We build laboratory equipment to order, one bench at a time, mostly for university and catalyst laboratories.
Several now ask for a parallel reactor workstation: four small, heated, stirred pressure vessels side by side, run by one chemist from a laptop.

1. Each station needs its own temperature, pressure and stirring speed. A charge is 15 to 35 ml of liquid, stirred at up to 1,000 rpm when thin as water.
2. The vessels work at up to 300 °C and 100 bar. Heating to 300 °C may take two hours. For runs up to 180 °C, the charge must come out for weighing without the vessel.
3. No single fault in the temperature control may overheat a station. Excess pressure must go to the laboratory's vent. Gas and vent lines are 1/4 inch tube.
4. One person charges and closes a vessel with hand tools, at no more than 15 N m, and lifts no more than 5 kg.
5. The laptop is a 15.6 inch one, 365 by 222 mm. Its place must bear 200 N.
6. A stop must lie within 650 mm of the front edge at the laptop and at each vessel. Nothing may restart by itself afterwards, and logging must go on.
7. Supply: 220 V, 50 or 60 Hz, 1.8 kW, through a standard IEC mains lead.
8. Space: 1,850 mm long, 550 deep, 1,300 high, against a wall, with an aisle at the left end. Working height 680 to 850 mm. At most 90 kg, rolled by one person and then parked.
9. Indoor use up to 40 °C, to IEC 61010-1, including its push test standing free. Surfaces within reach should stay below 75 °C.
10. Mains switchgear must be locked away, yet open to a fitter without moving the bench.
11. We need 40 a year. We are a machining and fitting shop, with no press tools or moulds for this job, and we cut no taper pipe threads.

**Design reasoning**

**What the pressure and heat demand**

1. *Pressure stages.* Work is at 10 MPa. A spring relief valve opens at 11 MPa, and a burst disc follows at 13 MPa. On a 49 mm seal, 13 MPa pushes with π/4 × 49² × 13 = 24.5 kN. A cold disc bursts later, so I design the closure for 28 kN.

2. *Vessel.* It is 316 stainless, turned from one bar: bore 40, depth 80, wall 8, floor 12 mm. Hoop stress at the bore at 13 MPa is 13 × (28² + 20²)/(28² − 20²) = 40 MPa, which is modest even at 300 °C. A liner of 65 ml, also turned from 316, holds the charge and lifts out by two holes under its rim. One of PTFE would end at 200 °C: hotter runs would go without it, and a controller fault could take it well past that before the limiter trips at 350 °C.

**Stirring without a leak path**

3. *Magnets below, no shaft.* A shaft through the lid needs a running seal. At 10 MPa even an 8 mm shaft is pushed out with 500 N, and the drive would take the room the ports need. Instead, a 24 V flat motor under each vessel turns a steel bar with two samarium-cobalt magnets. Their field passes a stainless shield, the aluminium block and the floors of vessel and liner. From magnet to stir bar is 22 mm with the liner in, so the block's floor is only 3 mm.

4. *Torque.* The coupling should carry about 1.8 mN m, against 0.5 needed in water at 1,200 rpm; both are estimates to be tested. The motor gives 55 mN m. The surplus covers starting and eddy-current drag in the block. It drives directly, on its own two ball bearings.

**Closing 28 kN by hand**

5. *Screw cap with compression bolts.* A plain M80 cap would need about 0.2 × 28 kN × 0.08 m = 450 N m. A bolted flange means taking out every bolt at each opening. Here the nut spins down by hand, then six M8 bolts in its roof press the lid. At 10 N m each gives 10/(0.2 × 0.008) = 6 kN, or 36 kN in all. A hardened ring under the tips saves the lid from dents. The nut is 304, silver plated on its thread against galling.

6. *Holding the vessel still.* Two unequal flats on its collar drop into the heater's top plate. They take the bolt torque and admit the vessel one way round only.

**Four heaters that do not disturb each other**

7. *Separate blocks.* One shared block would hold all four vessels at one temperature. Heaters strapped to the vessel would trail leads at every lift. Each station therefore has its own 6061 block with a 56.3 mm well and four 100 W cartridges. Four stations take 1,600 W, which leaves 200 W for the rest. About 4.5 kg of steel and 0.6 kg of aluminium need 2.8 kJ/K × 280 K = 780 kJ: half an hour at 400 W before losses and the well's air gap.

8. *A soft block.* At 335 °C the aluminium loses its temper, so a rigidly clamped joint in it would creep loose. Four M4 screws pull it onto ceramic posts through disc springs on the cold side, at 210 N each. All drilled holes open downward and the top is a closed dish, so a spill drains into the well and is wiped out.

**Six ports on a small lid**

9. *Parallel threads.* Without taper threads, each port is G 1/8 with a shoulder that crushes a soft nickel ring. Five ports lean outward, and the hexagons sit high on long studs, where there is room for a spanner. The relief valve and the transmitter stand on finned necks that keep them cool.

10. *Lines.* Inlet, vent and disc fittings take 1/4 inch tube; the relief valve's outlet is itself a 1/4 inch tube end, for a union. Disc and relief valve must be piped to the vent before use.

**Bench layout**

11. *One row.* Two rows at the same pitch would be 2 × 286 = 572 mm deep, over the limit, with the rear valves behind hot lids. One row at 286 mm leaves 146 mm between the 140 mm heater bases for hands and spanners. The cabinet and laptop take the left end, beside the aisle.

12. *Frame.* Slotted 35 mm 6063 profile, joined by slot connectors and end screws. A welded frame would need a fixture and a threaded seat for every panel; here nuts go anywhere along a slot. Fronts, floors and deck plates are folded aluminium trays, flush with the frame and screwed from inside; the rear covers are flat sheets screwed on from behind. The rail behind the stations gives a slot for gas tubes and for a wall tie.

13. *Castors and feet.* Eight levelling castors, rated 60 kg each, carry about 10 kg each on average. Their pads park the bench, but on them alone it would fail the push test. Four M8 screw feet therefore stand further out, on steel angles screwed to the end legs, just clear of the swung wheels. As the bench tips, two of them carry 383 N each, which pulls the lower screw of an angle with 383 × 59/22 = 1 kN. For rolling they are screwed up 20 mm.

**Faults, stops and wiring**

14. *Overheating.* A controller runs each block from one thermocouple. A separate latching limiter reads a second one and drops the contactor at 350 °C. A 400 °C fuse in the block is the last guard.

15. *Stops.* One stands between laptop and first station, one on the right end. Either cuts heaters and motors but not the controller. The contactor stays out until reset is pressed.

16. *Cables.* Mains and signals run in separate ducts to the stations. Each heater unplugs under the deck. Lid leads hang in a loop with slack for the 70 mm lift.

**Bought parts**

Motors, magnets, cartridges, ceramics, insulation, valves, relief valves, discs, sensors, seals, springs, castors, screw feet, hinges, fans, switchgear, hot-surface signs and laptop.

**Making, at 40 benches a year**

- Profiles: sawn, drilled in jigs, anodised.
- Panels: laser-cut, folded except for the rear covers, powder coated. The folded ones need only straight bends and relieved corners.
- Vessels, lids, nuts, rings, necks, blocks and liners: turned. Vessel thread, seal seat and bore are cut in one chucking, so they run true.
- Magnet bars: milled from flat bar.
- Foot brackets: sawn from steel angle, drilled, tapped, zinc plated.
- Carriers and plates: laser-cut, then drilled.
- Station boards: etched and populated.

**Assembly and service**

1. Join deck and cross rails; slide on legs and lower rails; add castors, then uprights and top rail, then the screw feet.
2. Screw in panels from inside; fit boards and ducts.
3. Fit out the switchgear plate on a table and put it in through the door opening.
4. Build each heater on its floor plate, screw it to its station plate, wire it open, then close it from above and set the plate in the deck.
5. Fit the lids with captive nuts; close the vessels and set them in their wells.
6. Finish the wiring, hang the door, close the rear.

Switchgear is reached through the left door. Station boards are behind the rear covers, so the bench must come off the wall for them.

**Check against the brief**

1. Own temperature, pressure and speed: met; pressure is set by hand valves. Charge: volume met with the liner, which stays in at every temperature; 35 ml half fills it, and the probe tip stands 11 mm above its floor, within a 15 ml charge at rest, which is 15,000/(π/4 × 35²) = 16 mm deep. Stirring hollows the surface: whether the tip stays wet at 1,000 rpm is to be tested, and if not, the liner needs a baffle. In the bare vessel 15 ml would stand about 13 mm deep and barely reach the tip. The steel liner resists acids less than PTFE. Stirring: motor runs to 1,200 rpm; coupling to be tested, with the steel liner in. The stir bar's steel case now turns on a steel floor: its wear, which could foul a charge, is to be tested too.
2. 100 bar and 300 °C: vessel stress is low; pressure test to be done. Heating time: to be tested. Charge lifts out up to 180 °C: met.
3. Independent limiter and two pressure reliefs: provided; trip and seal temperatures to be tested. 1/4 inch connections: met; the lines are piped on site, and must flex or be undone when a vessel is lifted.
4. Bolts 10 N m: met. Freeing the nut after a hot run: to be tested. Lift: 3.8 kg of made parts, 0.74 of bought ones and the charge, about 4.6 kg of the 5 allowed: met.
5. Laptop fits, overhanging the front by 7 mm. Under 200 N spread over the plate it sags 0.054 × q × 344⁴/(70,000 × 2³) = 2 mm: met.
6. Farthest stop about 550 mm, from the second vessel: met. No self-restart, logging continues: met.
7. 1,600 W of heaters plus about 170 W, IEC C14 inlet: not shown, as the 30 W to spare are under 2% of the heaters' power, less than cartridges vary. The controller must keep all four stations from full power at once, or the cartridges be bought with 100 W as their upper limit. The laptop's charger needs a wall socket of its own, for which the buyer must be asked.
8. 1,671 × 535 mm with castors swung any way, the screw feet and the end stop included, 1,180 high, deck at 760: met. With the mains plug in, 550 leaves 70 mm behind the inlet for plug and bent lead: a straight plug is to be measured, or an angled one supplied. Mass 78 kg, estimated without the guard, which may add 12 at most: open until that is drawn and the bench weighed. Rolling by one person: to be tested.
9. Push test standing free: with its mass centred in the depth, the bench would tip on its castor pads at 765 N × 0.201/1.18 = 130 N; the test asks 20% of weight, 153 N. With the screw feet down it tips at 765 N × 0.266/1.18 = 172 N, to be tested. That lets the centre of mass lie 30 mm off the middle; how far uprights and top rail draw it back has to be worked out. They take toe room from the operator at both ends, and must be screwed down again after every move. Surfaces: heater sides are estimated at 66 °C, to be tested. The top plate, about 115 °C, the closure nut, the lid and the fittings that stand on it without necks are over the limit: missed. Each heater shell is to bear the hot-surface sign on its front, which isn't in the model yet, but a guard of perforated sheet must cover them all up to the valve knobs, split to clear the gas lines and held by screws; its temperature is to be tested, as are the relief valve's and the transmitter's with it on, and it comes off for each opening. Where it parts round lines and leads, what it is screwed to and how the necks still get air have to be worked out. In a room at 40 °C, the air round switchgear, boards and motors has to be worked out, then measured. The rest of the standard: to be tested.
10. Breaker, contactor, fuses and relays are behind a key-locked door at the aisle: met. A switch and fuse in the inlet would face the wall, so the inlet is a plain one, and the breaker trips on overload as well as earth leakage. The wires between are double insulated, and the lead's wall plug must stay within the operator's reach to cut the mains.
11. No moulds, press tools or taper threads: met. 40 a year means 160 vessels with lids and heaters: the shop's hours for them aren't worked out yet.

The model that follows doesn't have the guard over the hot parts yet, and that holds up its release.

design.py (build123d, millimetres) builds the pieces and their assembly, and ends with product, the parts list, where each made piece names the folder of its shop programs. Its other words: bodies: what moves as one, the first standing still; joins: how the copies of a body hold; joints: a tree, each at 0 in the pose drawn; stops: copies that meet at the end of a range; couples: gears, screws, belts and cables; cables: drawn only; order: each copy with the way it comes from, and how far; show: about six seconds of the product at work; carries: the load of its use; yearly: how many are made in a year; spec: the ratings, loads, sizes and flows of such a product; drives: what moves each axis; tools: tool points with their payload. Part 1 of 4:

FILE: design.py
"""Four-station parallel pressure reactor bench. x runs along the bench, y from front to rear, z up from the floor."""
import math
from collections import defaultdict

from build123d import *


# Bench
LENGTH, DEPTH, DECK, TOP = 1600, 415, 760, 1180
CASTOR_H = 55
PROFILE, PROFILE_R = 35, 2.5
HALF = PROFILE / 2
PITCH = 286  # from station to station
CABINET_RAIL_Z, BAY_RAIL_Z = 112.5, 360.5
DECK_RAIL_Z = DECK - HALF
POSTS_X = [HALF] + [LENGTH - HALF - k * PITCH for k in (4, 3, 2, 1, 0)]
LEGS_X = [POSTS_X[k] for k in (0, 1, 3, 5)]
STATIONS_X = [x + PITCH / 2 for x in POSTS_X[1:5]]
FRONT, MIDDLE, REAR = HALF, DEPTH / 2, DEPTH - HALF
CROSS_L = DEPTH - 2 * PROFILE
CABINET_L = LEGS_X[1] - LEGS_X[0] - PROFILE
BAY_L = 2 * PITCH - PROFILE
LEG_L = DECK - PROFILE - CASTOR_H
UPRIGHT_L = TOP - PROFILE - DECK
CABINET_H = DECK_RAIL_Z - CABINET_RAIL_Z - PROFILE
BAY_H = DECK_RAIL_Z - BAY_RAIL_Z - PROFILE

# Profile: slot 8 for standard hammer nuts, core bore for M8
SLOT, LIP, CHAMBER, CORE, CORE_BORE, WEB = 8.2, 2.1, 17, 13, 6.8, 1.3
VOID, VOID_AT = 5.8, 13
END_TAP = 22  # depth of the M8 threads in the ends
KEY_HOLE = 7  # lets the key reach an end screw
ANCHOR_AT, ANCHOR_D, ANCHOR_DEPTH = 18, 16, 13  # seat of a slot connector's boss
ANCHOR_OFF = 11  # the connector's screw lies in the side slot

# Panels are folded trays, flush with the frame
PANEL_T, DECK_T = 1.5, 2
FLANGE, RELIEF, FLANGE_HOLE, FLANGE_INSET = 26, 0.5, 5.5, 60
SIDE_PLAY, END_PLAY = 0.6, 1  # the screws spring each flange, and the shell, across 0.3; drawn unsprung
GROMMET_S, GROMMET_L, GLAND_D = 16, 25, 16  # holes, and the M16 x 1.5 glands
LAPTOP_LEAD = (120, 130)  # grommet behind the laptop
COVER_LAP = 12  # rear covers reach past the rails' slots
LOUVRE = (60, 4, 10)  # length, width and pitch of the air slots in floor and rear covers
COVER_FAN, COVER_INLET, COVER_EARTH = (0, 130), (-110, 240), (-110, 170)
INLET_CUT, INLET_SCREWS = (27.5, 20), 40  # cut-out for a plain IEC 60320 C14 inlet
STOP_HOLE, STOP_AT, RESET_AT = 22.3, (110, 140), (164, 147)  # IEC 60947 button holes: a stop at the front upper corner of the right end, the reset in the laptop plate
DESK_STOP_Y, DESK_STOP_W, DESK_STOP_H, DESK_STOP_SCREWS, DESK_STOP_EAR = 340, 34, 28, 60, 2.5  # the operator's stop, on the cross rail between laptop and first station and no wider than it
EARTH_PLATE, WIDE_WASHER = (20, 25, 3), (20, 1.2)  # they bridge a slot under the frame's earth tag and under the lanyard's eye

# Door
DOOR_GAP, DOOR_FLANGE, DOOR_TONGUE, DOOR_SWING = 3, 12, 18, 109
DOOR_W, DOOR_H = CROSS_L - 2 * DOOR_GAP, CABINET_H - 4
DOOR_Z = (DECK_RAIL_Z + CABINET_RAIL_Z) / 2
HINGES_Z, HINGE_SCREWS, HINGE_SCREW_Y = (220, 628), 28, 369
PIN_X, PIN_Y = 5.5, 373
PULL_Y, PULL_Z, PULL_CUT = 64, 425, (19, 86)
CATCH_Z = 520
LATCH_AT, LATCH_SQUARE, CAM_L, CAM_T = (0, -31), 7, 35, 2.5  # key latch in the pull
CAM_X = HALF - SLOT / 2 + 0.2  # the cam turns in behind the lip of the front leg's slot
DOOR_EARTH, LANYARD_AT, WELD_FLANGE = (335, 270), (200, 170), 1  # y and z of two weld studs inside the door
LANYARD_L = 265  # rope between its two eyes, which both point to the hinges

# Heater base; heights count from the deck
BASE, BASE_R, BASE_H, SHELL_T = 140, 16, 116, 1.5
PLATE_T = 5  # floor plate and top plate
POST_SQUARE, POST_D, POST_TAP, POST_EDGE = 116, 10, 12, 0.3
VENT_L, VENT_W, VENT_X, VENT_ROWS, SIDE_SCREW_Z, SIDE_SCREW_D = 27, 3.5, 22, 10, 27, 3.4
SEAM_X, SEAM_GAP = 45, 0.2  # the shell's weld, at the rear
SHELL_EARTH = (-40, 95)  # x and height of the earth stud in the rear wall
WELL_OPENING, KEY_PLAY = 74, 0.5  # the top plate's opening, with two straight sides for the vessel's flats
AIR_HOLE, FAN_HOLE = 54, 37
BASE_FAN_SIZE, CABINET_FAN_SIZE = (40, 10, 32), (80, 25, 71.5)  # side, depth, screw pitch
FAN_SCREWS = [(side * BASE_FAN_SIZE[2] / 2, -side * BASE_FAN_SIZE[2] / 2) for side in (-1, 1)]
DECK_SCREWS = (110, 40)
MAINS_HOLE, SIGNAL_HOLE, HEAD_HOLE, GLAND_ROOM = (34, 48), (38, -38), (55, 95), 27
TERMINAL_AT, EARTH_AT = (-34, 48), (15, 60)
INLET_TAIL, PLUG_L = 8, 55  # the heater's M12 connector under the deck
CARRIER_T, CARRIER_ARM, CARRIER_HUB, CARRIER_TAP = 8, 14, 44, 9
CARRIER_Z = SIDE_SCREW_Z - CARRIER_T / 2
CARRIER_SPAN = BASE - 2 * SHELL_T - SIDE_PLAY
CARRIER_TOP, CARRIER_PCD = CARRIER_Z + CARRIER_T, 98  # four cold bolts of its own hold the carrier and the lead clips
CLIP_BORE, CLIP_W, CLIP_T, CLIP_REACH = 5, 8, 0.5, 9  # P-clips; the reach is from bolt to loop
GUARD_D, GUARD_WALL, GUARD_H = 62, 1, 11  # ring between the magnet bar and the leads
MOTOR_PILOT, MOTOR_PCD, MOTOR_SHAFT, MOTOR_FLAT, MOTOR_TURN = 12, 22, 4, 1.5, -45  # 43 mm flat motor
BAR_L, BAR_W, BAR_T, BAR_R = 54, 20, 7, 4  # magnet bar
BAR_Z = CARRIER_Z + CARRIER_T + 1
MAGNET_D, MAGNET_H, MAGNET_SPAN, MAGNET_SUNK = 16, 6, 34, 2  # 1.8 mN m at the stir bar, which needs 0.5 in water at 1200 rpm
MAGNET_POCKET, BAR_BORE = MAGNET_D + 0.1, MOTOR_SHAFT
SHIELD_Z, SHIELD_T, SHIELD_D = 45, 1, 132
SHIELD_NOTCH = (-16, 38)  # its corner; the notch lets a screwdriver down to the terminal
BLOCK_Z, BLOCK_D, BLOCK_H, BLOCK_FLOOR, WELL_D = 48, 90, 62, 3, 56.3
RIM_D, RIM_W, RIM_H, DISH = 80, 1.5, 3, 2  # the block's top is a closed dish, wider than the top plate's opening, which drains into the well
WELL_GASKET = (5, 6)  # width and free height of the gasket round the rim; the top plate squeezes it to 4
BLOCK_PCD, BLOCK_TAP, EARTH_TAP = 73, 15, 18  # ring of posts, cartridges and sensors; depths of thread
PILLAR_D, PILLAR_BORE, PILLAR_COLLAR, SCREW_WAY = 10, 5, 13, 9  # ceramic posts, with room for the block to grow 0.3 at each screw; holes in the floor plate for those screws
HEATER_D, HEATER_L, HEATER_BUSH = 8, 50, 4.5  # 8 x 50 cartridges in blind H7 bores, open below; they stand on the shield, through which their lead bushes pass
SENSOR_TURNS, CUTOUT_TURN, EARTH_TURN = (292.5, 247.5), 202.5, 157.5  # thermocouples for control and for the limiter
SENSOR_DEPTH, CUTOUT_DEPTH, PROBE_TAP = 22, 30, 9
# The block is soft when hot, so no joint in it is rigid: each screw is run up until its stack of DIN 2093 A discs is flat, and eased until the stack is at three quarters of its travel.
# That puts 3.6 MPa on a post's tip, 6.3 under the earth washer and under 2 in the threads, with 0.75 or more of travel to follow creep.
SPRING_DISCS = 5
SPRINGS = {"Block spring": (8, 4.2, 0.4, 0.2, 210), "Earth spring": (10, 5.2, 0.5, 0.25, 325)}  # outside, bore, thickness, free cone height, newtons as fitted

# Vessel and closure
VESSEL_Z = BLOCK_Z + BLOCK_FLOOR
BORE, BORE_DEPTH, BORE_R, VESSEL_D, VESSEL_FLOOR = 40, 80, 2, 56, 12  # 100 ml
VESSEL_H = VESSEL_FLOOR + BORE_DEPTH
THREAD_D, THREAD_PITCH, THREAD_L, SHOULDER = 80, 2, 12, 5  # M80 x 2, 6H/6g
THREAD_EASE = 0.14  # off the vessel's pitch diameter, and onto the nut's before it is plated
KEY_D, KEY_Z, KEY_H, KEY_FLATS = 70, 59, 11, (-31, 29)  # collar whose unequal flats fit the top plate one way round, and take the closing torque
DOWEL_AT, DOWEL_D, DOWEL_L, DOWEL_IN = (0, -31), 4, 10, 6  # ISO 2338 pin in the rim, which clocks the head
SEAL_BORE, SEAL_CORD, SEAT_DEPTH = 43, 3, 2.4  # the O-ring is squeezed 20% when the head lies on the rim
LINER_D, LINER_BORE, LINER_H, LINER_FLOOR = 39, 35, 70, 2  # of the vessel's own steel, so that it stays in at 300 C
HOOK_HOLE, HOOK_BELOW = 4, 5  # two holes under its rim, by which it is lifted out
HEAD_Z = VESSEL_Z + VESSEL_H  # the head's sealing face
SPIGOT_D, SPIGOT_L, FLANGE_D, FLANGE_T, BOSS_D, CROWN_D = 39.85, 6, 76, 10, 50, 16
RING_D, RING_BORE, RING_T, RING_EDGE = 77, 50.4, 3, 0.8
NUT_Z, NUT_D, NUT_H, NUT_ROOF, NUT_OPENING = BASE_H + 2, 100, 49, 10, 52
NUT_SKIRT, NUT_RELIEF = VESSEL_Z + VESSEL_H - THREAD_L - NUT_Z, 8
BOLT_PCD, BOLTS = 70, 6
TOMMY_D, TOMMY_DEPTH, TOMMY_Z, TOMMY_TURNS = 8, 7, 42, (150, 330)  # holes for two tommy bars or a pin spanner
LIFT = 70  # takes the vessel out of its well
WORKING_BAR, BLOCK_C, CARTRIDGE_C = 100, 335, 375  # for 300 C in the vessel
LIMIT_C = 350  # the limiter trips within 3 K: 12 over the working block at the least, and 318 C in the vessel at the most, under the O-ring's 325 C
CUTOUT_C = 400  # the last guard against fire; 5% low, it is still 27 K over the limiter
RELIEF_MPA, BURST_MPA = 11, 13  # the valve is fully open at 12.1; the disc, hot and 5% low, holds to 12.35

# Head ports and what stands on them: G 1/8 to ISO 228; each stud's shoulder crushes a soft nickel ring on a spot face, as in DIN 3852 form A
G_D, G_PITCH, G_DRILL, G_TAP, G_DEPTH, G_STUD = 9.73, 0.907, 8.8, 10, 12, 8
G_RELIEF_D, G_RELIEF, G_SINK = 8.4, 2, 10  # the stud's undercut and the port's countersink let the shoulder follow its ring
GASKET_BORE, GASKET_D, GASKET_T, SPOT_D = 10.2, 13.5, 1.5, 14  # the spot face centres the ring, and is as deep as the ring is thick
HEXAGON_AT = {"valve": 11, "probe": 15, "disc": 33}  # the studs are long, so that each hexagon stands where the fittings have fanned out far enough for a spanner
PORT_R, PORT_H, PORT_TILT = 16, 32.5, 20  # height above the sealing face
PORTS = {"probe": 30, "disc": 90, "relief": 150, "vent": 210, "inlet": 330}  # the safety head leans to the rear
PROBE_TILT, PROBE_IN, PROBE_OUT = 15, 103, 37  # its tip stands 11 above the liner's floor and 3 above the stir bar
CROWN_H = PORT_H + (PORT_R - CROWN_D / 2) * math.tan(math.radians(PORT_TILT))
BOSS_H = PORT_H - (BOSS_D / 2 - PORT_R) * math.tan(math.radians(PORT_TILT))
PASSAGE_D, PASSAGE_R, PASSAGE_L, PROBE_HOLE, PROBE_HOLE_L, GAUGE_PASSAGE_D = 4.5, 12, 27, 3.4, 42, 3
DIP_D, DIP_PITCH, DIP_WALL, DIP_L, DIP_IN, DIP_EDGE = 5, 0.5, 1, 68, 8, 0.4  # screwed in by M5 x 0.5
TUBE_D, TUBE_IN = 6.35, 15.5  # 1/4 inch tube, and its depth in a ferrule fitting: outlets of the valves, the safety head and the relief valve
NECK_H, NECK_D, NECK_FLATS, NECK_FOOT, NECK_HEX_AT, NECK_EDGE = 89, 10, 14, 10, 22, 0.7  # cooling neck; heights above the port's mouth
NECK_BORE, NECK_THROAT, THROAT_L = 5, 3.5, 39  # the narrow bore leaves 46 mm2 in the undercut: 17 kN in drawn bar, against 9 to seat the ring
SPOUT_D, SPOUT_IN, SPOUT_EDGE = 8, 16, 0.3  # the neck ends as 8 mm tube, for a ferrule union
FIN_T, FIN_PITCH, FINS, FINS_AT = 2, 5, 8, 33
STEM_PITCH, STEM_TURNS, OUTLET_AT = 0.8, 5, 42

# Controls
MOUNT_W, MOUNT_H, MOUNT_T, MOUNT_Z, MOUNT_OFF, MOUNT_SCREWS = 310, 570, 2, 428, 30, (280, 554)
DIN_L, DIN_ROWS, DIN_SCREWS, DIN_H = 250, (170, 27), 230, 7.5  # TS 35 x 7.5
SINK_AT, SINK_W, SINK_H, SINK_L, SINK_BASE, SINK_LEG, SINK_FINS, SINK_SCREWS = (-85, -180), 70, 24, 190, 6, 8, 5, 160
RELAY_PITCH, RELAY_SCREWS = 47, 47.6
SUPPLY_AT, SUPPLY_SCREWS = (70, -180), (77, 117)
EARTH_STUDS = [(-60, 268), (-100, 268)]  # the first takes the incoming earth alone
TRUNK_W, TRUNK_H, TRUNK_T, TRUNK_SLOT, TRUNK_PITCH, TRUNK_INSET = 25, 40, 1.5, 6, 12.5, 30
TRUNK_L = {"Trunking": 250, "Short trunking": 190}
TRUNK_ROWS, TRUNK_SIDE = (240, 100, -65), (MOUNT_W - TRUNK_W) / 2
# Piece, middle and turn of each length of trunking; between the rows, mains runs on the left and 24 V on the right
TRUNKS = {**{row: ("Trunking", (0, v), 0) for row, v in enumerate(TRUNK_ROWS)},
          **{name: ("Trunking", (side * TRUNK_SIDE, (TRUNK_ROWS[0] + TRUNK_ROWS[2]) / 2), 90) for name, side in (("left", -1), ("right", 1))},
          "load": ("Short trunking", (-TRUNK_SIDE, -175), 90), "control": ("Short trunking", (-2 * TRUNK_PITCH, -175), 90)}
DUCT_W, DUCT_H, DUCT_T, DUCT_LIP, DUCT_L = 30, 25, 1.5, 3, 1040
DUCTS_Y = (MIDDLE + SIGNAL_HOLE[1], MIDDLE + MAINS_HOLE[1])
BAY_FLOOR_Z = BAY_RAIL_Z + HALF
DUCT_Z = BAY_FLOOR_Z + 14  # height of the cable holes
BOARD_W, BOARD_H, BOARD_R, BOARD_T, BOARD_SCREWS, BOARD_Y, STANDOFF_L = 110, 70, 3, 1.6, (100, 60), 100, 8
SOCKET_PITCH = 3.5  # keyed plug-in terminals; the leads end on the sockets, without their plugs
SOCKETS = {"bus in": (-31, 27), "bus out": (31, 27), "motor": (0, 27), "fan": (-33, -27), "block": (-11, -27), "probe": (11, -27), "pressure": (33, -27)}

# Castor and laptop
WHEEL_D, WHEEL_W, AXLE_Z, TRAIL, SWIVEL = 36, 20, 24, 31, 10
PAD_D, PAD_AT, PAD_TURNS = 36, 5, 8  # 10 of travel, which lifts the pad 4 off the floor
FOOT_OUT, FOOT_D, FOOT_L, FOOT_TURNS = 65, 25, 74, 16  # screw feet, so far out from the axes of the end legs that the wheels swing clear of them; 20 of travel
BRACKET, BRACKET_ROOT, BRACKET_Z, BRACKET_SCREWS = (60, 40, 6), 6, CASTOR_H + 1, (18, 33)  # steel angle, between the castors and the edge of the rear cover
LAPTOP_X, LAPTOP_Y, LAPTOP_W, LAPTOP_D, LAPTOP_T = 227.5, -7, 365, 222, 14
LID_L, LID_T, LID_LEAN, LID_Y = 228, 7, 32, 213

# Standard screws: standard, diameter, length
SCREWS = {
    "End screw": ("ISO7380", 8, 20), "Anchor screw": ("ISO4762", 6, 25), "Panel screw": ("ISO7380", 5, 8), "Hinge screw": ("ISO4762", 5, 16), "Catch screw": ("ISO7380", 5, 12), "Foot screw": ("ISO7380", 5, 12),
    "Screw M4x6": ("ISO7380", 4, 6), "Screw M4x8": ("ISO7380", 4, 8), "Fan bolt": ("ISO4762", 4, 45),
    "Screw M3x5": ("ISO7380", 3, 5), "Screw M3x8": ("ISO7380", 3, 8), "Screw M3x16": ("ISO7380", 3, 16),
    "Post screw": ("ISO10642", 5, 12), "Carrier screw": ("ISO10642", 4, 40), "Motor screw": ("ISO10642", 3, 12),
    "Block screw": ("ISO4762", 4, 40), "Block earth screw": ("ISO7380", 5, 20), "Frame earth screw": ("ISO7380", 5, 12),
    "Compression bolt": ("ISO4762", 8, 16), "Set screw": ("ISO4026", 3, 5),
}
STUDS = {"Door stud": (4, 15), "Earth stud": (4, 10), "Fan stud": (3, 18)}  # self-clinching: diameter, length
TAG_T, TOOTHED_T = 0.8, {4: 0.5, 5: 0.6}  # ring terminals, and the DIN 6798 A washers under them
CUT = Mode.SUBTRACT


# ---------------------------------------------------------------- features

def disc(d, z0, z1, at=(0, 0), mode=Mode.ADD):
    with Locations((*at, (z0 + z1) / 2)):
        Cylinder(d / 2, z1 - z0, mode=mode)


def block(x0, x1, y0, y1, z0, z1, mode=Mode.ADD):
    with Locations(((x0 + x1) / 2, (y0 + y1) / 2, (z0 + z1) / 2)):
        Box(x1 - x0, y1 - y0, z1 - z0, mode=mode)


def hexagon(flats, z0, z1, mode=Mode.ADD, on=Plane.XY):
    """A hexagon with a flat toward +x."""
    with BuildSketch(on.offset(z0)) as outline:
        RegularPolygon(flats / 2, 6, major_radius=False, rotation=30)
    extrude(outline.sketch, z1 - z0, mode=mode)


def slab(w, h, r, z0, z1, at=(0, 0), mode=Mode.ADD):
    with BuildSketch(Plane.XY.offset(z0)) as outline:
        with Locations(at):
            RectangleRounded(w, h, r)
    extrude(outline.sketch, z1 - z0, mode=mode)


def turned(*points, mode=Mode.ADD):
    """Revolves (radius, z) corners about z; a third number rounds that corner."""
    with BuildSketch(Plane.XZ) as section:
        with BuildLine():
            Polyline(*[p[:2] for p in points], close=True)
        make_face()
        for r, z, radius in [p for p in points if len(p) == 3]:
            fillet(section.vertices().sort_by_distance((r, z, 0))[0], radius)
    revolve(section.sketch, Axis.Z, mode=mode)


def hole(at, along, d, depth, tap=0, tap_depth=0, countersink=0, ream=0, pitch=0):
    """A drilled hole with its 118 degree point; a thread is drawn at its major diameter."""
    mouth = (tap or ream or d) / 2
    side = [(countersink / 2, 0), (mouth, countersink / 2 - mouth)] if countersink else [(mouth, 0)]
    side += [(mouth, tap_depth), (d / 2, tap_depth)] if tap else [(mouth, depth - 0.5), (d / 2, depth - 0.5)] if ream else []
    with BuildPart(mode=Mode.PRIVATE) as tool:
        turned((0, -1), (side[0][0], -1), *side, (d / 2, depth), (0, depth + 0.3 * d))
    add(Plane(at, z_dir=along).location * tool.part, mode=CUT)


def drill(holes):
    for one in holes:
        hole(**one)


def polar(radius, angle):
    return radius * math.cos(math.radians(angle)), radius * math.sin(math.radians(angle))


def corners(w, h, at=(0, 0)):
    return [(at[0] + i * w / 2, at[1] + j * h / 2) for i in (-1, 1) for j in (-1, 1)]


UP, DOWN = (0, 0, 1), (0, 0, -1)
TAP_DRILL = {3: 2.5, 4: 3.3, 5: 4.2, 6: 5, 8: 6.8}


def tapped(at, along, size, depth):
    return dict(at=at, along=along, d=TAP_DRILL[size], depth=depth + size / 2, tap=size, tap_depth=depth)


def tapped_through(at, size, thickness):
    return tapped((*at, thickness), DOWN, size, thickness + 2.5)


def sunk(at, along, size, thickness):
    """Clearance hole and countersink for an ISO 10642 screw."""
    return dict(at=at, along=along, d={3: 3.4, 4: 4.5, 5: 5.5}[size], depth=thickness + 1, countersink=round(2.24 * size, 2))


# ---------------------------------------------------------------- frame

def profile_section():
    with BuildSketch() as section:
        RectangleRounded(PROFILE, PROFILE, PROFILE_R)
        side = [(HALF, SLOT / 2), (HALF - LIP, SLOT / 2), (HALF - LIP, CHAMBER / 2), (CHAMBER / 2 + WEB, CHAMBER / 2), (CORE / 2, CORE / 2 - WEB)]
        with PolarLocations(0, 4):
            Polygon(*side, *[(x, -y) for x, y in reversed(side)], align=None, mode=CUT)
        with GridLocations(2 * VOID_AT, 2 * VOID_AT, 2, 2):
            RectangleRounded(VOID, VOID, 1, mode=CUT)
        Circle(CORE_BORE / 2, mode=CUT)
    return section.sketch


def anchor_hole(z):
    return dict(at=(HALF, 0, z), along=(-1, 0, 0), d=ANCHOR_D, depth=ANCHOR_DEPTH)


def key_hole(z):
    return dict(at=(CORE / 2, 0, z), along=(-1, 0, 0), d=KEY_HOLE, depth=CORE + 1)


# Length along z, and holes
PROFILES = {
    "Leg": (LEG_L, [tapped((0, 0, 0), UP, 8, END_TAP), tapped((0, 0, LEG_L), DOWN, 8, END_TAP)]),
    "Deck rail": (LENGTH, [key_hole(x) for x in LEGS_X]),
    "Top rail": (LENGTH, [key_hole(x) for x in POSTS_X]),
    "Upright": (UPRIGHT_L, [anchor_hole(ANCHOR_AT), tapped((0, 0, UPRIGHT_L), DOWN, 8, END_TAP)]),
    **{name: (length, [anchor_hole(ANCHOR_AT), anchor_hole(length - ANCHOR_AT)]) for name, length in (("Cross rail", CROSS_L), ("Cabinet rail", CABINET_L), ("Bay rail", BAY_L))},
}


def profile(name):
    length, holes = PROFILES[name]
    with BuildPart() as bar:
        extrude(profile_section(), length)
        drill(holes)
    return bar.part


def make_leg():
    return profile("Leg")


def make_deck_rail():
    return profile("Deck rail")


def make_top_rail():
    return profile("Top rail")


def make_upright():
    return profile("Upright")


def make_cross_rail():
    return profile("Cross rail")


def make_cabinet_rail():
    return profile("Cabinet rail")


def make_bay_rail():
    return profile("Bay rail")


def make_anchor_boss():
    """Sits in a side slot near the profile's end, z = 0; its screw draws that end against the next profile."""
    with BuildPart() as boss:
        with Locations(Location((0, 0, ANCHOR_AT), (0, 90, 0))):
            disc(ANCHOR_D - 0.04, HALF - ANCHOR_DEPTH, HALF - 0.2)
        disc(6.3, 0, ANCHOR_AT, (ANCHOR_OFF, 0), CUT)
        disc(10.4, ANCHOR_AT - 1, 2 * ANCHOR_AT, (ANCHOR_OFF, 0), CUT)
    return boss.part


def make_slot_nut(d, sprung=False):
    """Hammer nut for slot 8; its shoulders lie on z = 0 and the slot runs along x. A spring under it bears on the slot's floor and keeps it where it is put."""
    with BuildPart() as nut:
        for length, height in ((16, -4.2), (7.8, 1.6)):
            with BuildSketch() as plan:
                Rectangle(7.8, length)
                fillet([v for v in plan.vertices() if v.X * v.Y > 0], 3.5)
            extrude(amount=height)
        if sprung:
            disc(7, CORE / 2 + LIP - HALF, -4.2)
            disc(5.8, CORE / 2 + LIP - HALF, -4.2, mode=CUT)
        disc(d, -5, 2, mode=CUT)
    return nut.part


# ---------------------------------------------------------------- panels

def louvres(columns, rows, at):
    length, width, pitch = LOUVRE
    return [(at[0] + (i - (columns - 1) / 2) * (length + pitch), at[1] + (j - (rows - 1) / 2) * pitch, length, width, width / 2) for i in range(columns) for j in range(rows)]


def rounds(d, places):
    return [(x, y, d, d, d / 2) for x, y in places]


def cut_openings(openings, z0, z1, on=Plane.XY):
    """Each opening is x, y, width, height and corner radius."""
    if not openings:
        return
    with BuildSketch(on.offset(z0)) as shapes:
        for x, y, w, h, r in openings:
            with Locations((x, y)):
                if w == h == 2 * r:
                    Circle(r)
                elif h == 2 * r:
                    SlotOverall(w, h)
                else:
                    RectangleRounded(w, h, r)
    extrude(shapes.sketch, z1 - z0, mode=CUT)


CABLE_HOLES = [(MIDDLE - y, DUCT_Z - MOUNT_Z) for y in DUCTS_Y]  # on the mounting plate
TO_PARTITION = MOUNT_Z - DOOR_Z
STANDOFFS = [p for side in (-1, 1) for p in corners(*BOARD_SCREWS, (side * PITCH / 2, BOARD_Y - MIDDLE))]  # from a bay floor's middle

# Opening between the two profiles that a tray is screwed to, opening across, thickness, and what is cut in its face
TRAYS = {
    "Station plate": (PITCH - PROFILE, CROSS_L, DECK_T, rounds(FAN_HOLE, [(0, 0)]) + rounds(3, [(x, -y) for x, y in FAN_SCREWS]) + rounds(5.5, corners(*DECK_SCREWS))
                      + rounds(GLAND_D + 0.3, [(x, -y) for x, y in (MAINS_HOLE, SIGNAL_HOLE, HEAD_HOLE)])),
    "Laptop plate": (CABINET_L, CROSS_L, DECK_T, rounds(GROMMET_S, [(LAPTOP_LEAD[0], -LAPTOP_LEAD[1])]) + rounds(STOP_HOLE, [(RESET_AT[0], -RESET_AT[1])])),
    "Cabinet front": (CABINET_L, CABINET_H, PANEL_T, []),
    "Bay front": (BAY_L, BAY_H, PANEL_T, []),
    "Back panel": (CABINET_L, UPRIGHT_L, PANEL_T, []),
    "End panel": (CROSS_L, BAY_H, PANEL_T, rounds(STOP_HOLE, [STOP_AT])),
    "Partition": (CROSS_L, CABINET_H, PANEL_T, rounds(5.5, corners(*MOUNT_SCREWS, (0, TO_PARTITION))) + rounds(GROMMET_L, [(u, v + TO_PARTITION) for u, v in CABLE_HOLES])),
    "Cabinet floor": (CROSS_L, CABINET_L, PANEL_T, louvres(2, 6, (0, 0))),
    "Bay floor": (CROSS_L, BAY_L, PANEL_T, rounds(4.2, [(y, x) for x, y in STANDOFFS]) + rounds(4.5, [(y - MIDDLE, 0) for y in DUCTS_Y])),
}
DOOR_OPENINGS = [(PULL_Y - MIDDLE, PULL_Z - DOOR_Z, *PULL_CUT, 1)] + rounds(4, [(HINGE_SCREW_Y - MIDDLE, z + k * HINGE_SCREWS / 2 - DOOR_Z) for z in HINGES_Z for k in (-1, 1)])


def channel(on, width, t, flange, start, end, open_end=False):
    """A sheet with both edges folded up at a radius of one thickness; with open_end only the first."""
    more = 4 * t * open_end
    with BuildSketch(on.offset(start)) as section:
        with Locations((more / 2, flange)):
            RectangleRounded(width + more, 2 * flange, 2 * t)
            RectangleRounded(width + more - 2 * t, 2 * flange - 2 * t, t, mode=CUT)
        Rectangle(width, flange, align=(Align.CENTER, Align.MIN), mode=Mode.INTERSECT)
    extrude(section.sketch, end - start)


def flange_holes_y(name):
    return [side * (TRAYS[name][1] / 2 - FLANGE_INSET) for side in (-1, 1)]


def tray(name):
    """The face that shows lies on z = 0, and the flanges rise from it; those at the x ends take the screws."""
    between, across, t, openings = TRAYS[name]
    w, h, notch = between - SIDE_PLAY, across - END_PLAY, 2 * t + RELIEF
    with BuildPart() as sheet:
        channel(Plane.XZ, w, t, FLANGE, notch - h / 2, h / 2 - notch)
        channel(Plane.YZ, h, t, FLANGE, notch - w / 2, w / 2 - notch)
        with Locations(*[Location((0, y, HALF), (0, 90, 0)) for y in flange_holes_y(name)]):
            Cylinder(FLANGE_HOLE / 2, between + 2, mode=CUT)
        cut_openings(openings, 0, t)
    return sheet.part


def make_station_plate():
    return tray("Station plate")


def make_laptop_plate():
    return tray("Laptop plate")


def make_cabinet_front():
    return tray("Cabinet front")


def make_bay_front():
    return tray("Bay front")


def make_back_panel():
    return tray("Back panel")


def make_end_panel():
    return tray("End panel")


def make_partition():
    return tray("Partition")


def make_cabinet_floor():
    return tray("Cabinet floor")


def make_bay_floor():
    return tray("Bay floor")


def make_door():
    """The hinge edge stays flat, so that it swings past the leg."""
    notch = 2 * PANEL_T + RELIEF
    with BuildPart() as door:
        channel(Plane.XZ, DOOR_W, PANEL_T, DOOR_FLANGE, notch - DOOR_H / 2, DOOR_H / 2 - notch, open_end=True)
        channel(Plane.YZ, DOOR_H, PANEL_T, DOOR_FLANGE, notch - DOOR_W / 2, DOOR_W / 2 - DOOR_TONGUE)
        cut_openings(DOOR_OPENINGS, 0, PANEL_T)
    return door.part


def cover_screws(clear_w, clear_h):
    return corners(clear_w - 2 * FLANGE_INSET, clear_h + PROFILE)


def cover(clear_w, clear_h, openings):
    return clear_w + PROFILE - 1, clear_h + PROFILE + 2 * COVER_LAP, 3, PANEL_T, rounds(5.5, cover_screws(clear_w, clear_h)) + openings


CABINET_FAN_SCREWS = corners(CABINET_FAN_SIZE[2], CABINET_FAN_SIZE[2], COVER_FAN)
INLET_HOLES = [(COVER_INLET[0] + side * INLET_SCREWS / 2, COVER_INLET[1]) for side in (-1, 1)]
DIN_HOLES = [(side * DIN_SCREWS / 2, v) for v in DIN_ROWS for side in (-1, 1)]
TRUNK_HOLES = [(u + x, v + y) for piece, (u, v), turn in TRUNKS.values() for side in (-1, 1) for x, y in [polar(side * (TRUNK_L[piece] / 2 - TRUNK_INSET), turn)]]
SINK_FEET = corners(SINK_W - SINK_LEG, SINK_SCREWS)
POSTS = corners(POST_SQUARE, POST_SQUARE)
PILLARS = [polar(BLOCK_PCD / 2, 90 * k) for k in range(4)]
CARRIER_FEET = [polar(CARRIER_PCD / 2, 90 * k) for k in range(4)]
HEATERS = [polar(BLOCK_PCD / 2, 45 + 90 * k) for k in range(4)]
*SENSORS, CUTOUT_AT, BLOCK_EARTH = (polar(BLOCK_PCD / 2, turn) for turn in (*SENSOR_TURNS, CUTOUT_TURN, EARTH_TURN))
MOTOR_HOLES = [polar(MOTOR_PCD / 2, MOTOR_TURN + 120 * k) for k in range(3)]
TOP_PLATE = BASE - 2 * SHELL_T - END_PLAY

# Flat pieces: width, height, corner radius, thickness, cut openings
PLATES = {
    "Cabinet cover": cover(CABINET_L, CABINET_H, louvres(1, 7, COVER_FAN) + rounds(4.5, CABINET_FAN_SCREWS) + rounds(4, [COVER_EARTH]) + rounds(3.4, INLET_HOLES) + [(*COVER_INLET, *INLET_CUT, 1)]),
    "Bay cover": cover(BAY_L, BAY_H, louvres(4, 5, (0, 60))),
    "Mounting plate": (MOUNT_W, MOUNT_H, 3, MOUNT_T, rounds(5.5, corners(*MOUNT_SCREWS)) + rounds(GROMMET_L, CABLE_HOLES) + rounds(4.5, DIN_HOLES + TRUNK_HOLES + [(SINK_AT[0] + u, SINK_AT[1] + v) for u, v in SINK_FEET])
                       + rounds(3.4, corners(*SUPPLY_SCREWS, SUPPLY_AT)) + rounds(4, EARTH_STUDS)),
    "Floor plate": (BASE, BASE, BASE_R, PLATE_T, rounds(AIR_HOLE, [(0, 0)]) + rounds(GLAND_ROOM, [MAINS_HOLE, SIGNAL_HOLE])),
}
# Holes that are drilled after cutting
DRILLED = {
    "Floor plate": [sunk((*p, 0), UP, 5, PLATE_T) for p in POSTS] + [sunk((*p, 0), UP, 4, PLATE_T) for p in CARRIER_FEET] + [tapped_through(p, 5, PLATE_T) for p in corners(*DECK_SCREWS)]
                   + [tapped_through(TERMINAL_AT, 3, PLATE_T), tapped_through(EARTH_AT, 4, PLATE_T)] + [dict(at=(*p, 0), along=UP, d=SCREW_WAY, depth=PLATE_T + 1) for p in PILLARS],
    "Top plate": [sunk((*p, PLATE_T), DOWN, 5, PLATE_T) for p in POSTS],
    "Motor carrier": [dict(at=(*p, CARRIER_T), along=DOWN, d=d, depth=CARRIER_T + 1) for d, places in ((PILLAR_BORE, PILLARS), (4.3, CARRIER_FEET)) for p in places]
                     + [sunk((*p, CARRIER_T), DOWN, 3, CARRIER_T) for p in MOTOR_HOLES]
                     + [tapped((*polar(CARRIER_SPAN / 2, 90 * k), CARRIER_T / 2), (*polar(-1, 90 * k), 0), 3, CARRIER_TAP) for k in range(4)],
}


def plate(name):
    w, h, r, t, openings = PLATES[name]
    with BuildPart() as sheet:
        slab(w, h, r, 0, t)
        cut_openings(openings, 0, t)
        drill(DRILLED.get(name, []))
    return sheet.part


def make_cabinet_cover():
    return plate("Cabinet cover")


def make_bay_cover():
    return plate("Bay cover")


def make_mounting_plate():
    return plate("Mounting plate")


HINGE_DROP, LEAF_T = 30, 8  # the drop runs from midway between the door leaf's screws down to the frame leaf
HINGE_FOOT = (PIN_Y - 3.6, -HINGE_DROP - 7)  # y and z of the seat of the frame leaf's screw


def make_hinge_door_leaf():
    with BuildPart() as leaf:
        block(PANEL_T, PANEL_T + LEAF_T, PIN_Y - 9, PIN_Y + 4, -HINGE_DROP, 20)
        disc(4.1, -HINGE_DROP, 10 - HINGE_DROP, (PIN_X, PIN_Y), CUT)
        with Locations(*[Location((PIN_X, HINGE_SCREW_Y, side * HINGE_SCREWS / 2), (0, 90, 0)) for side in (-1, 1)]):
            Cylinder(2.15, 10, mode=CUT)
    return leaf.part


def make_hinge_frame_leaf():
    y, z = HINGE_FOOT
    with BuildPart() as leaf:
        disc(7.2, z - 7, -HINGE_DROP, (PIN_X, PIN_Y))
        block(PIN_X, 13, y, PIN_Y + 1.5, z - 7, -HINGE_DROP - 0.5)
        block(12.6, 27, y, DEPTH - PROFILE, z - 7, -HINGE_DROP - 0.5)
        disc(4, -HINGE_DROP, 9 - HINGE_DROP, (PIN_X, PIN_Y))
        with Locations(Location((HALF, PIN_Y, z), (90, 0, 0))):
            Cylinder(2.65, 20, mode=CUT)
    return leaf.part


def make_clinch_stud(name):
    """Its head lies flush with the sheet's far face, z = 0."""
    d, length = STUDS[name]
    with BuildPart() as stud:
        disc(d, 0, length)
    return stud.part


def make_weld_stud():
    """ISO 13918 PT, M4 x 10; it leaves no mark on the far side."""
    with BuildPart() as stud:
        disc(5.5, 0, WELD_FLANGE)
        disc(4, 0, 10)
    return stud.part


def make_gland():
    """Body and dome nut, seated on z = 0; the insert inside has one hole a lead."""
    with BuildPart() as gland:
        hexagon(19, 0, 5.5)
        hexagon(19, 6.5, 15)
        turned((0, -7), (GLAND_D / 2, -7), (GLAND_D / 2, 7), (9, 7), (9, 23, 3), (0, 23))
        disc(10, -7, 23, mode=CUT)
    return gland.part


def make_gland_nut():
    with BuildPart() as nut:
        hexagon(22, 0, 5)
        disc(GLAND_D, 0, 5, mode=CUT)
    return nut.part


def make_heater_inlet():
    """Panel connector with pins, seated on z = 0; its contacts stay undrawn."""
    with BuildPart() as inlet:
        disc(GLAND_D, -INLET_TAIL, 0)
        hexagon(19, 0, 4)
        disc(12, 4, 13)
        disc(8.4, 5, 13, mode=CUT)
        block(3.4, 5, -0.5, 0.5, 5, 13)  # key
    return inlet.part


def make_heater_plug():
    """Coupling nut, body and cord grip, with the keyed insert that enters the inlet."""
    with BuildPart() as plug:
        turned((0, 13), (6, 13), (6, 5), (10, 5), (10, 19), (9, 19), (9, 44), (7, PLUG_L), (0, PLUG_L))
        disc(8.2, 6, 13)
        block(3.2, 5, -0.7, 0.7, 6, 13, CUT)
    return plug.part


def make_door_pull():
    """Flush pull: a finger hooks up behind the lip of its pocket, and the latch sits below. Two barbs snap behind the door's skin."""
    w, h = PULL_CUT
    with BuildPart() as pull:
        slab(w + 3, h + 4, 1, -1.2, 0)
        slab(w - 0.1, h - 0.1, 1, 0, CAM_X - 0.2)
        slab(w - 0.1, 62, 1, 0, 17, (0, 11.5))
        slab(w - 3, 46, 1, -1.2, 15.5, (0, 5), CUT)
        slab(w - 3, 59, 1, 1.5, 15.5, (0, 11.5), CUT)
        disc(15, -1.2, 2, LATCH_AT, CUT)
        disc(12, 2, CAM_X, LATCH_AT, CUT)
        with BuildSketch(Plane.XZ):
            Polygon((-w / 2 - 0.4, PANEL_T), (w / 2 + 0.4, PANEL_T), (w / 2 - 0.1, 5), (0.1 - w / 2, 5), align=None)
            Rectangle(w - 3, 20, mode=CUT)
        extrude(amount=6, both=True)
    return pull.part


def make_latch_insert():
    """Turned by a triangular cabinet key; its square end takes the cam."""
    with BuildPart() as insert:
        turned((0, -1.2), (7.4, -1.2), (7.4, 2), (5.95, 2), (5.95, CAM_X), (0, CAM_X))
        block(-LATCH_SQUARE / 2, LATCH_SQUARE / 2, -LATCH_SQUARE / 2, LATCH_SQUARE / 2, CAM_X, CAM_X + CAM_T - 0.1)
        disc(5, CAM_X - 7, CAM_X + CAM_T, mode=CUT)
        with BuildSketch(Plane.XY.offset(-1.2)):
            Circle(5)
            RegularPolygon(4, 3, rotation=90, mode=CUT)
        extrude(amount=5, mode=CUT)
    return insert.part


def make_latch_cam():
    with BuildPart() as cam:
        with BuildSketch():
            with Locations((3.5 - CAM_L / 2, 0)):
                SlotOverall(CAM_L + 7, 14)
            Rectangle(LATCH_SQUARE + 0.1, LATCH_SQUARE + 0.1, mode=CUT)
        extrude(amount=CAM_T)
    return cam.part


def make_door_catch():
    """Its foot stands on the leg at z = 0; the magnet's poles, at -x, hold the steel door."""
    with BuildPart() as catch:
        block(-4.5, 8, -22, 8, 0, 6)
        block(PANEL_T - HALF, 8, -36, -10, 6, 18)
        disc(5.3, 0, 6, mode=CUT)
    return catch.part


def make_grommet(hole_d, bore, t):
    """For a sheet from z = 0 to t; its small, tapered lip is pushed through first."""
    with BuildPart() as grommet:
        r, rim = hole_d / 2, hole_d / 2 + 2
        turned((bore / 2, -2), (r - 0.5, -2), (r + 0.8, 0), (r, 0), (r, t), (rim, t), (rim, t + 2, 1), (bore / 2, t + 2))
    return grommet.part


# ---------------------------------------------------------------- castor

def make_castor_stem():
    with BuildPart() as stem:
        turned((0, 40), (8, 40), (8, 43), (6, 43), (6, CASTOR_H - 3), (16.5, CASTOR_H - 3), (16.5, CASTOR_H), (4, CASTOR_H), (4, CASTOR_H + 15), (0, CASTOR_H + 15))
    return stem.part


def make_castor_body():
    """Die-cast housing: a bell over the pad and a hood over the wheel, which trails toward -y."""
    top = CASTOR_H - 3
    with BuildPart() as bell:
        turned((0, 10), (22, 10, 1.5), (22, 40, 10), (14, top), (0, top))
    with BuildPart() as body:
        add(Pos(0, PAD_AT - 1) * bell.part)
        with BuildSketch(Plane.YZ) as hood:
            Polygon((0, 30), (0, top), (-27, top), (-TRAIL - 9, 42), (-TRAIL - 8, 11), (-TRAIL + 14, AXLE_Z), align=None)
            fillet([v for v in hood.vertices() if v.X < -20], 5)
        extrude(amount=WHEEL_W / 2 + 4, both=True)
        with Locations(Location((0, -TRAIL, AXLE_Z), (0, 90, 0))):
            Cylinder(WHEEL_D / 2 + 1.5, WHEEL_W + 1, mode=CUT)
            Cylinder(3.03, 40, mode=CUT)
        turned((0, 39.9), (8.1, 39.9), (8.1, 43.05), (6.05, 43.05), (6.05, top), (0, top), mode=CUT)
        disc(PAD_D + 0.6, 10, 18, (0, PAD_AT), CUT)
        disc(8, 18, 25, (0, PAD_AT), CUT)
        disc(26, 25, 39, (0, PAD_AT), CUT)
        block(-25, 25, PAD_AT + 4, 30, 26, 35, CUT)  # window for the thumb wheel
    return body.part


def make_castor_wheel():
    with BuildPart() as wheel:
        half = WHEEL_W / 2
        side = [(WHEEL_D / 2, half, 3), (3, half), (3, half + 4.1), (4.5, half + 4.1), (4.5, half + 5), (3, half + 6), (0, half + 6)]
        turned(*side, *[(r, -z, *more) for r, z, *more in reversed(side)])
        for end in (-1, 1):
            hexagon(3, end * (half + 4), end * (half + 6), CUT)
    return wheel.part


def make_castor_pad():
    with BuildPart() as pad:
        turned((0, 0), (PAD_D / 2, 0, 2), (PAD_D / 2, 8), (4, 8), (4, 25), (12, 25), (12, 29), (0, 29))
    return pad.part


def make_foot_bracket():
    """Cut from steel angle; it stands against a leg at y = 0, and the screw foot goes in from below."""
    out, high, t = BRACKET
    with BuildPart() as bracket:
        with BuildSketch(Plane.YZ) as section:
            Polygon((0, 0), (out, 0), (out, t), (t, t), (t, high), (0, high), align=None)
            fillet(section.vertices().sort_by_distance((t, t, 0))[0], BRACKET_ROOT)
        extrude(amount=HALF, both=True)
        drill([tapped_through((0, FOOT_OUT - HALF), 8, t), *[dict(at=(0, t, z), along=(0, -1, 0), d=FLANGE_HOLE, depth=t + 1) for z in BRACKET_SCREWS]])
    return bracket.part


def make_screw_foot():
    with BuildPart() as foot:
        turned((0, 0), (FOOT_D / 2, 0, 1), (FOOT_D / 2, 8), (4, 8), (4, FOOT_L), (0, FOOT_L))
        hexagon(13, 8, 14)
    return foot.part


# ---------------------------------------------------------------- heater base

def make_floor_plate():
    return plate("Floor plate")


def top_plate_outline():
    low, high = KEY_FLATS[0] - KEY_PLAY, KEY_FLATS[1] + KEY_PLAY
    with BuildSketch() as well:
        Circle(WELL_OPENING / 2)
        with Locations(((low + high) / 2, 0)):
            Rectangle(high - low, BASE, mode=Mode.INTERSECT)
    with BuildSketch() as outline:
        RectangleRounded(TOP_PLATE, TOP_PLATE, BASE_R - SHELL_T - END_PLAY / 2)
        add(well.sketch, mode=CUT)
    return outline.sketch


def make_top_plate():
    with BuildPart() as sheet:
        extrude(top_plate_outline(), PLATE_T)
        drill(DRILLED["Top plate"])
    return sheet.part


def shield_outline():
    with BuildSketch() as outline:
        Circle(SHIELD_D / 2)
        with Locations(SHIELD_NOTCH):
            RectangleRounded(SHIELD_D, SHIELD_D, 3, align=(Align.MAX, Align.MIN), mode=CUT)
        for d, places in ((PILLAR_D + 0.6, PILLARS), (HEATER_BUSH + 1.2, HEATERS), (10.5, [*SENSORS, CUTOUT_AT]), (15, [polar(BLOCK_PCD / 2 + 1.5, EARTH_TURN)])):
            with Locations(*places):
                Circle(d / 2, mode=CUT)
    return outline.sketch


def make_heat_shield():
    """Austenitic stainless steel, which lets the stirring field through."""
    with BuildPart() as sheet:
        extrude(shield_outline(), SHIELD_T)
    return sheet.part


VENTS = corners(2 * VENT_X, VENT_ROWS, (0, SIDE_SCREW_Z - PLATE_T))


def make_shell():
    with BuildPart() as shell:
        slab(BASE, BASE, BASE_R, 0, BASE_H - PLATE_T)
        slab(BASE - 2 * SHELL_T, BASE - 2 * SHELL_T, BASE_R - SHELL_T, 0, BASE_H, mode=CUT)
        with BuildSketch(Plane.XZ, Plane.YZ):
            with Locations(*VENTS):
                SlotOverall(VENT_L, VENT_W)
            with Locations((0, SIDE_SCREW_Z - PLATE_T)):
                Circle(SIDE_SCREW_D / 2)
        extrude(amount=BASE, both=True, mode=CUT)
        with Locations(Location((SHELL_EARTH[0], BASE / 2, SHELL_EARTH[1] - PLATE_T), (90, 0, 0))):
            Cylinder(STUDS["Earth stud"][0] / 2, 4 * SHELL_T, mode=CUT)
        block(SEAM_X - SEAM_GAP / 2, SEAM_X + SEAM_GAP / 2, 0, BASE, 0, BASE_H, CUT)
    return shell.part


POST_L = BASE_H - 2 * PLATE_T
POST_HOLES = [tapped((0, 0, 0), UP, 5, POST_TAP), tapped((0, 0, POST_L), DOWN, 5, POST_TAP)]


def make_corner_post():
    with BuildPart() as post:
        disc(POST_D, 0, POST_L)
        chamfer(post.edges().filter_by(GeomType.CIRCLE), POST_EDGE)
        drill(POST_HOLES)
    return post.part


def carrier_outline():
    with BuildSketch() as outline:
        Circle(CARRIER_HUB / 2)
        Rectangle(CARRIER_SPAN, CARRIER_ARM)
        Rectangle(CARRIER_ARM, CARRIER_SPAN)
        fillet([v for v in outline.vertices() if math.hypot(v.X, v.Y) < CARRIER_HUB], 4)
        Circle(MOTOR_PILOT / 2 + 0.15, mode=CUT)
    return outline.sketch


def make_motor_carrier():
    with BuildPart() as carrier:
        extrude(carrier_outline(), CARRIER_T)
        drill(DRILLED["Motor carrier"])
    return carrier.part


def make_motor_stator():
    """Flange on z = 0, Hall sensor board with its plug, bearing tube and winding."""
    with BuildPart() as stator:
        turned((2.02, 1.5), (MOTOR_PILOT / 2, 1.5), (MOTOR_PILOT / 2, 0), (16, 0), (16, -4.8), (21.5, -4.8), (21.5, -6), (7, -6), (7, -7.5), (18, -7.5), (18, -14), (2.02, -14))
        with Locations(Rot(0, 0, MOTOR_TURN)):
            block(15, 31, -8, 8, -6, -4.8)
            block(24, 31, -7, 7, -4.8, -0.8)
        for at in MOTOR_HOLES:
            disc(3, -4.7, 0, at, CUT)
    return stator.part

def make_motor_rotor():
    """Magnet bell and shaft, with a flat toward +y."""
    with BuildPart() as rotor:
        r = MOTOR_SHAFT / 2 - 0.01
        turned((0, -16), (21.5, -16, 1), (21.5, -6.6), (18.4, -6.6), (18.4, -14.6), (3, -14.6), (3, -14), (r, -14), (r, 16), (0, 16))
        block(-r, r, MOTOR_FLAT, r, 9.5, 16, CUT)
    return rotor.part


BAR_HOLES = [tapped((0, BAR_W / 2, BAR_T / 2), (0, -1, 0), 3, BAR_W / 2 - 0.5)]


def make_magnet_bar():
    with BuildPart() as bar:
        slab(BAR_L, BAR_W, BAR_R, 0, BAR_T)
        for side in (-1, 1):
            disc(MAGNET_POCKET, BAR_T - MAGNET_SUNK, BAR_T, (side * MAGNET_SPAN / 2, 0), CUT)
        drill(BAR_HOLES)
        disc(BAR_BORE, 0, BAR_T, mode=CUT)
    return bar.part


def make_magnet():
    with BuildPart() as magnet:
        disc(MAGNET_D, 0, MAGNET_H)
    return magnet.part


def make_carrier_spacer():
    with BuildPart() as spacer:
        turned((2.15, 0), (4, 0), (4, CARRIER_Z - PLATE_T), (2.15, CARRIER_Z - PLATE_T))
    return spacer.part


def make_ceramic_post():
    """Its collar lies over the bar guard and carries the shield; the block stands on its top."""
    with BuildPart() as post:
        disc(PILLAR_D, 0, BLOCK_Z - CARRIER_TOP)
        disc(PILLAR_COLLAR, GUARD_H, SHIELD_Z - CARRIER_TOP)
        disc(PILLAR_BORE, 0, BLOCK_Z - CARRIER_TOP, mode=CUT)
    return post.part


def make_bar_guard():
    """Austenitic, like the shield. It stands on the carrier between the posts, and cooling air leaves over its edge."""
    with BuildPart() as guard:
        disc(GUARD_D, 0, GUARD_H)
        disc(GUARD_D - 2 * GUARD_WALL, 0, GUARD_H, mode=CUT)
    return guard.part


def make_lead_clip():
    """Its bolt stands on the origin, and the leads run along y."""
    loop = CLIP_BORE / 2 + CLIP_T
    with BuildPart() as clip:
        slab(CLIP_W, CLIP_W, CLIP_W / 2 - 0.5, 0, 2 * CLIP_T)
        block(0, CLIP_REACH, -CLIP_W / 2, CLIP_W / 2, 0, 2 * CLIP_T)
        with Locations(Location((CLIP_REACH, 0, loop + 0.05), (90, 0, 0))):
            Cylinder(loop, CLIP_W)
            Cylinder(CLIP_BORE / 2, CLIP_W, mode=CUT)
        disc(4.3, 0, 2 * CLIP_T, mode=CUT)
    return clip.part


def stack_height(name):
    _, _, t, cone, _ = SPRINGS[name]
    return SPRING_DISCS * (t + cone / 4)


def make_spring_stack(name):
    """Discs in series, as fitted; the first one's outer edge lies on z = 0, and the screw's head on the last one's bore."""
    outside, bore, _, cone, _ = SPRINGS[name]
    with BuildPart() as stack:
        disc(outside, 0, stack_height(name))
        disc(bore, 0, stack_height(name), mode=CUT)
        for k in range(1, SPRING_DISCS):
            z, (touch, gape) = k * stack_height(name) / SPRING_DISCS, (bore / 2 + 0.4, outside / 2) if k % 2 else (outside / 2 - 0.4, bore / 2)
            turned((touch, z), (gape, z - cone / 4), (gape, z + cone / 4), mode=CUT)
    return stack.part


HEATER_HOLES = [dict(at=(*at, 0), along=UP, d=HEATER_D - 0.2, depth=HEATER_L + 0.5, ream=HEATER_D, countersink=HEATER_D + 1) for at in HEATERS]
BLOCK_HOLES = [*[tapped((*at, 0), UP, 4, BLOCK_TAP) for at in PILLARS], *[dict(tapped((*at, 0), UP, 4, PROBE_TAP), depth=SENSOR_DEPTH) for at in SENSORS],
               tapped((*BLOCK_EARTH, 0), UP, 5, EARTH_TAP), dict(tapped((*CUTOUT_AT, 0), UP, 6, PROBE_TAP), depth=CUTOUT_DEPTH)]
LEDGE = BLOCK_H - RIM_H


def block_section():
    r, well, rim, dish = BLOCK_D / 2, WELL_D / 2, RIM_D / 2, BLOCK_H - DISH
    outside = [(0, 0), (r - 0.5, 0), (r, 0.5), (r, LEDGE - 0.5), (r - 0.5, LEDGE), (rim, LEDGE), (rim, BLOCK_H - 0.5), (rim - 0.5, BLOCK_H)]
    return outside + [(rim - RIM_W, BLOCK_H), (rim - RIM_W - DISH, dish), (well + 1, dish - 0.5), (well, dish - 1.5), (well, BLOCK_FLOOR, 1), (0, BLOCK_FLOOR)]


def make_heating_block():
    """Every hole opens downward, so that what is spilt in the well stays there and is wiped out."""
    with BuildPart() as heater:
        turned(*block_section())
        drill(HEATER_HOLES + BLOCK_HOLES)
    return heater.part


def make_well_gasket():
    """Drawn free, about its middle; the top plate squeezes it by a third on the block's ledge, and it keeps spills from the insulation and the leads, and the block's heat from the top plate."""
    inner, (wide, high) = RIM_D / 2, WELL_GASKET
    with BuildPart() as gasket:
        turned((inner, -high / 2, 1), (inner + wide, -high / 2, 1), (inner + wide, high / 2, 1), (inner, high / 2, 1))
    return gasket.part


def make_cartridge():
    """It stands on z = 0, with its unheated end down; the ceramic bush takes its leads through the shield."""
    with BuildPart() as cartridge:
        disc(HEATER_D - 0.04, 0, HEATER_L)
        chamfer(cartridge.edges().filter_by(GeomType.CIRCLE), 0.4)
        disc(HEATER_BUSH, -SHIELD_T - 2, 0)
    return cartridge.part


def make_block_sensor():
    with BuildPart() as sensor:
        disc(3.1, 0, SENSOR_DEPTH - 1)
        disc(4, 0, 6)
        hexagon(7, -5, 0)
    return sensor.part


def make_cut_out():
    """Its element lies in the tip of the stem, deep in the block and out of the fan's air."""
    with BuildPart() as cutout:
        disc(4.9, 0, CUTOUT_DEPTH - 1)
        disc(6, 0, 6)
        hexagon(8, -3, 0)
        disc(7, -6, -3)
    return cutout.part


def make_insulation():
    with BuildPart() as sleeve:
        top = BASE_H - PLATE_T - SHIELD_Z - SHIELD_T
        disc(SHIELD_D, 0, top)
        disc(BLOCK_D + 2, 0, top, mode=CUT)
    return sleeve.part


WAYS = (-13, -6, 6, 13)  # live, link from the cut-out, neutral, earth


def make_ceramic_terminal():
    with BuildPart() as terminal:
        slab(34, 18, 2, 0, 14)
        disc(3.3, 0, 14, mode=CUT)
        disc(6.2, 12, 14, mode=CUT)
        for x in WAYS:
            for y in (-5, 5):
                disc(4, 13, 14, (x, y), CUT)
    return terminal.part


def make_fan_frame(side, depth, pitch, screw):
    """Air leaves through the struts on z = 0."""
    with BuildPart() as frame:
        slab(side, side, 0.42 * (side - pitch), 0, depth)
        disc(side - 2.6, 0, depth, mode=CUT)
        disc(side / 2, 0, depth / 5)
        disc(3, 0, depth / 2)
        with PolarLocations(0.36 * side, 3):
            Box(0.26 * side, 3, depth / 5, align=(Align.CENTER, Align.CENTER, Align.MIN))
        for at in corners(pitch, pitch):
            disc(screw + 0.5, 0, depth, at, CUT)
    return frame.part


def make_fan_rotor(side, depth):
    with BuildPart() as rotor:
        low, high = depth / 5 + 0.4, depth - 0.5
        disc(side / 2, low, high)
        with PolarLocations(0.335 * side, 7):
            with Locations(Location((0, 0, (low + high) / 2), (35, 0, 0))):
                Box(0.21 * side, 0.2 * side, 0.8)
        disc(3.04, low, depth / 2, mode=CUT)
    return rotor.part


# ---------------------------------------------------------------- vessel

def vessel_section():
    r, rim, seat, thread, ledge = VESSEL_D / 2, THREAD_D / 2, SEAL_BORE / 2 + SEAL_CORD, VESSEL_H - THREAD_L, VESSEL_H - SEAT_DEPTH
    collar = [(r, KEY_Z, 0.8), (KEY_D / 2 - 1, KEY_Z), (KEY_D / 2, KEY_Z + 1), (KEY_D / 2, thread - SHOULDER)]
    outside = [(0, 0), (r, 0, 2), *collar, (rim, thread), (rim, VESSEL_H - 1.5), (rim - 1.5, VESSEL_H)]
    return outside + [(seat + 0.3, VESSEL_H), (seat, VESSEL_H - 0.3), (seat, ledge), (BORE / 2 + 0.4, ledge), (BORE / 2, ledge - 0.4), (BORE / 2, VESSEL_FLOOR, BORE_R), (0, VESSEL_FLOOR)]


VESSEL_HOLES = [dict(at=(*DOWEL_AT, VESSEL_H), along=DOWN, d=DOWEL_D - 0.2, depth=DOWEL_IN + 0.5, ream=DOWEL_D)]


def make_vessel():
    with BuildPart() as vessel:
        turned(*vessel_section())
        for x0, x1 in ((-KEY_D, KEY_FLATS[0]), (KEY_FLATS[1], KEY_D)):
            block(x0, x1, -KEY_D, KEY_D, 0, KEY_Z + KEY_H, CUT)
        drill(VESSEL_HOLES)
    return vessel.part


def make_dowel():
    with BuildPart() as pin:
        disc(DOWEL_D, 0, DOWEL_L)
        chamfer(pin.edges().filter_by(GeomType.CIRCLE), 0.4)
    return pin.part


def liner_section():
    r = LINER_D / 2
    return [(0, 0), (r - 1.5, 0), (r, 1.5), (r, LINER_H), (LINER_BORE / 2, LINER_H), (LINER_BORE / 2, LINER_FLOOR, 1), (0, LINER_FLOOR)]


LINER_HOLES = [dict(at=(side * LINER_D / 2, 0, LINER_H - HOOK_BELOW), along=(-side, 0, 0), d=HOOK_HOLE, depth=4) for side in (-1, 1)]


def make_liner():
    with BuildPart() as liner:
        turned(*liner_section())
        drill(LINER_HOLES)
    return liner.part


def make_o_ring():
    with BuildPart() as ring:
        Torus((SEAL_BORE + SEAL_CORD) / 2, SEAL_CORD / 2)
    return ring.part


def make_stir_bar():
    with BuildPart() as bar:
        with Locations(Location((0, 0, 4), (0, 90, 0))):
            Cylinder(4, 25)
        fillet(bar.edges().filter_by(GeomType.CIRCLE), 3.5)
    return bar.part
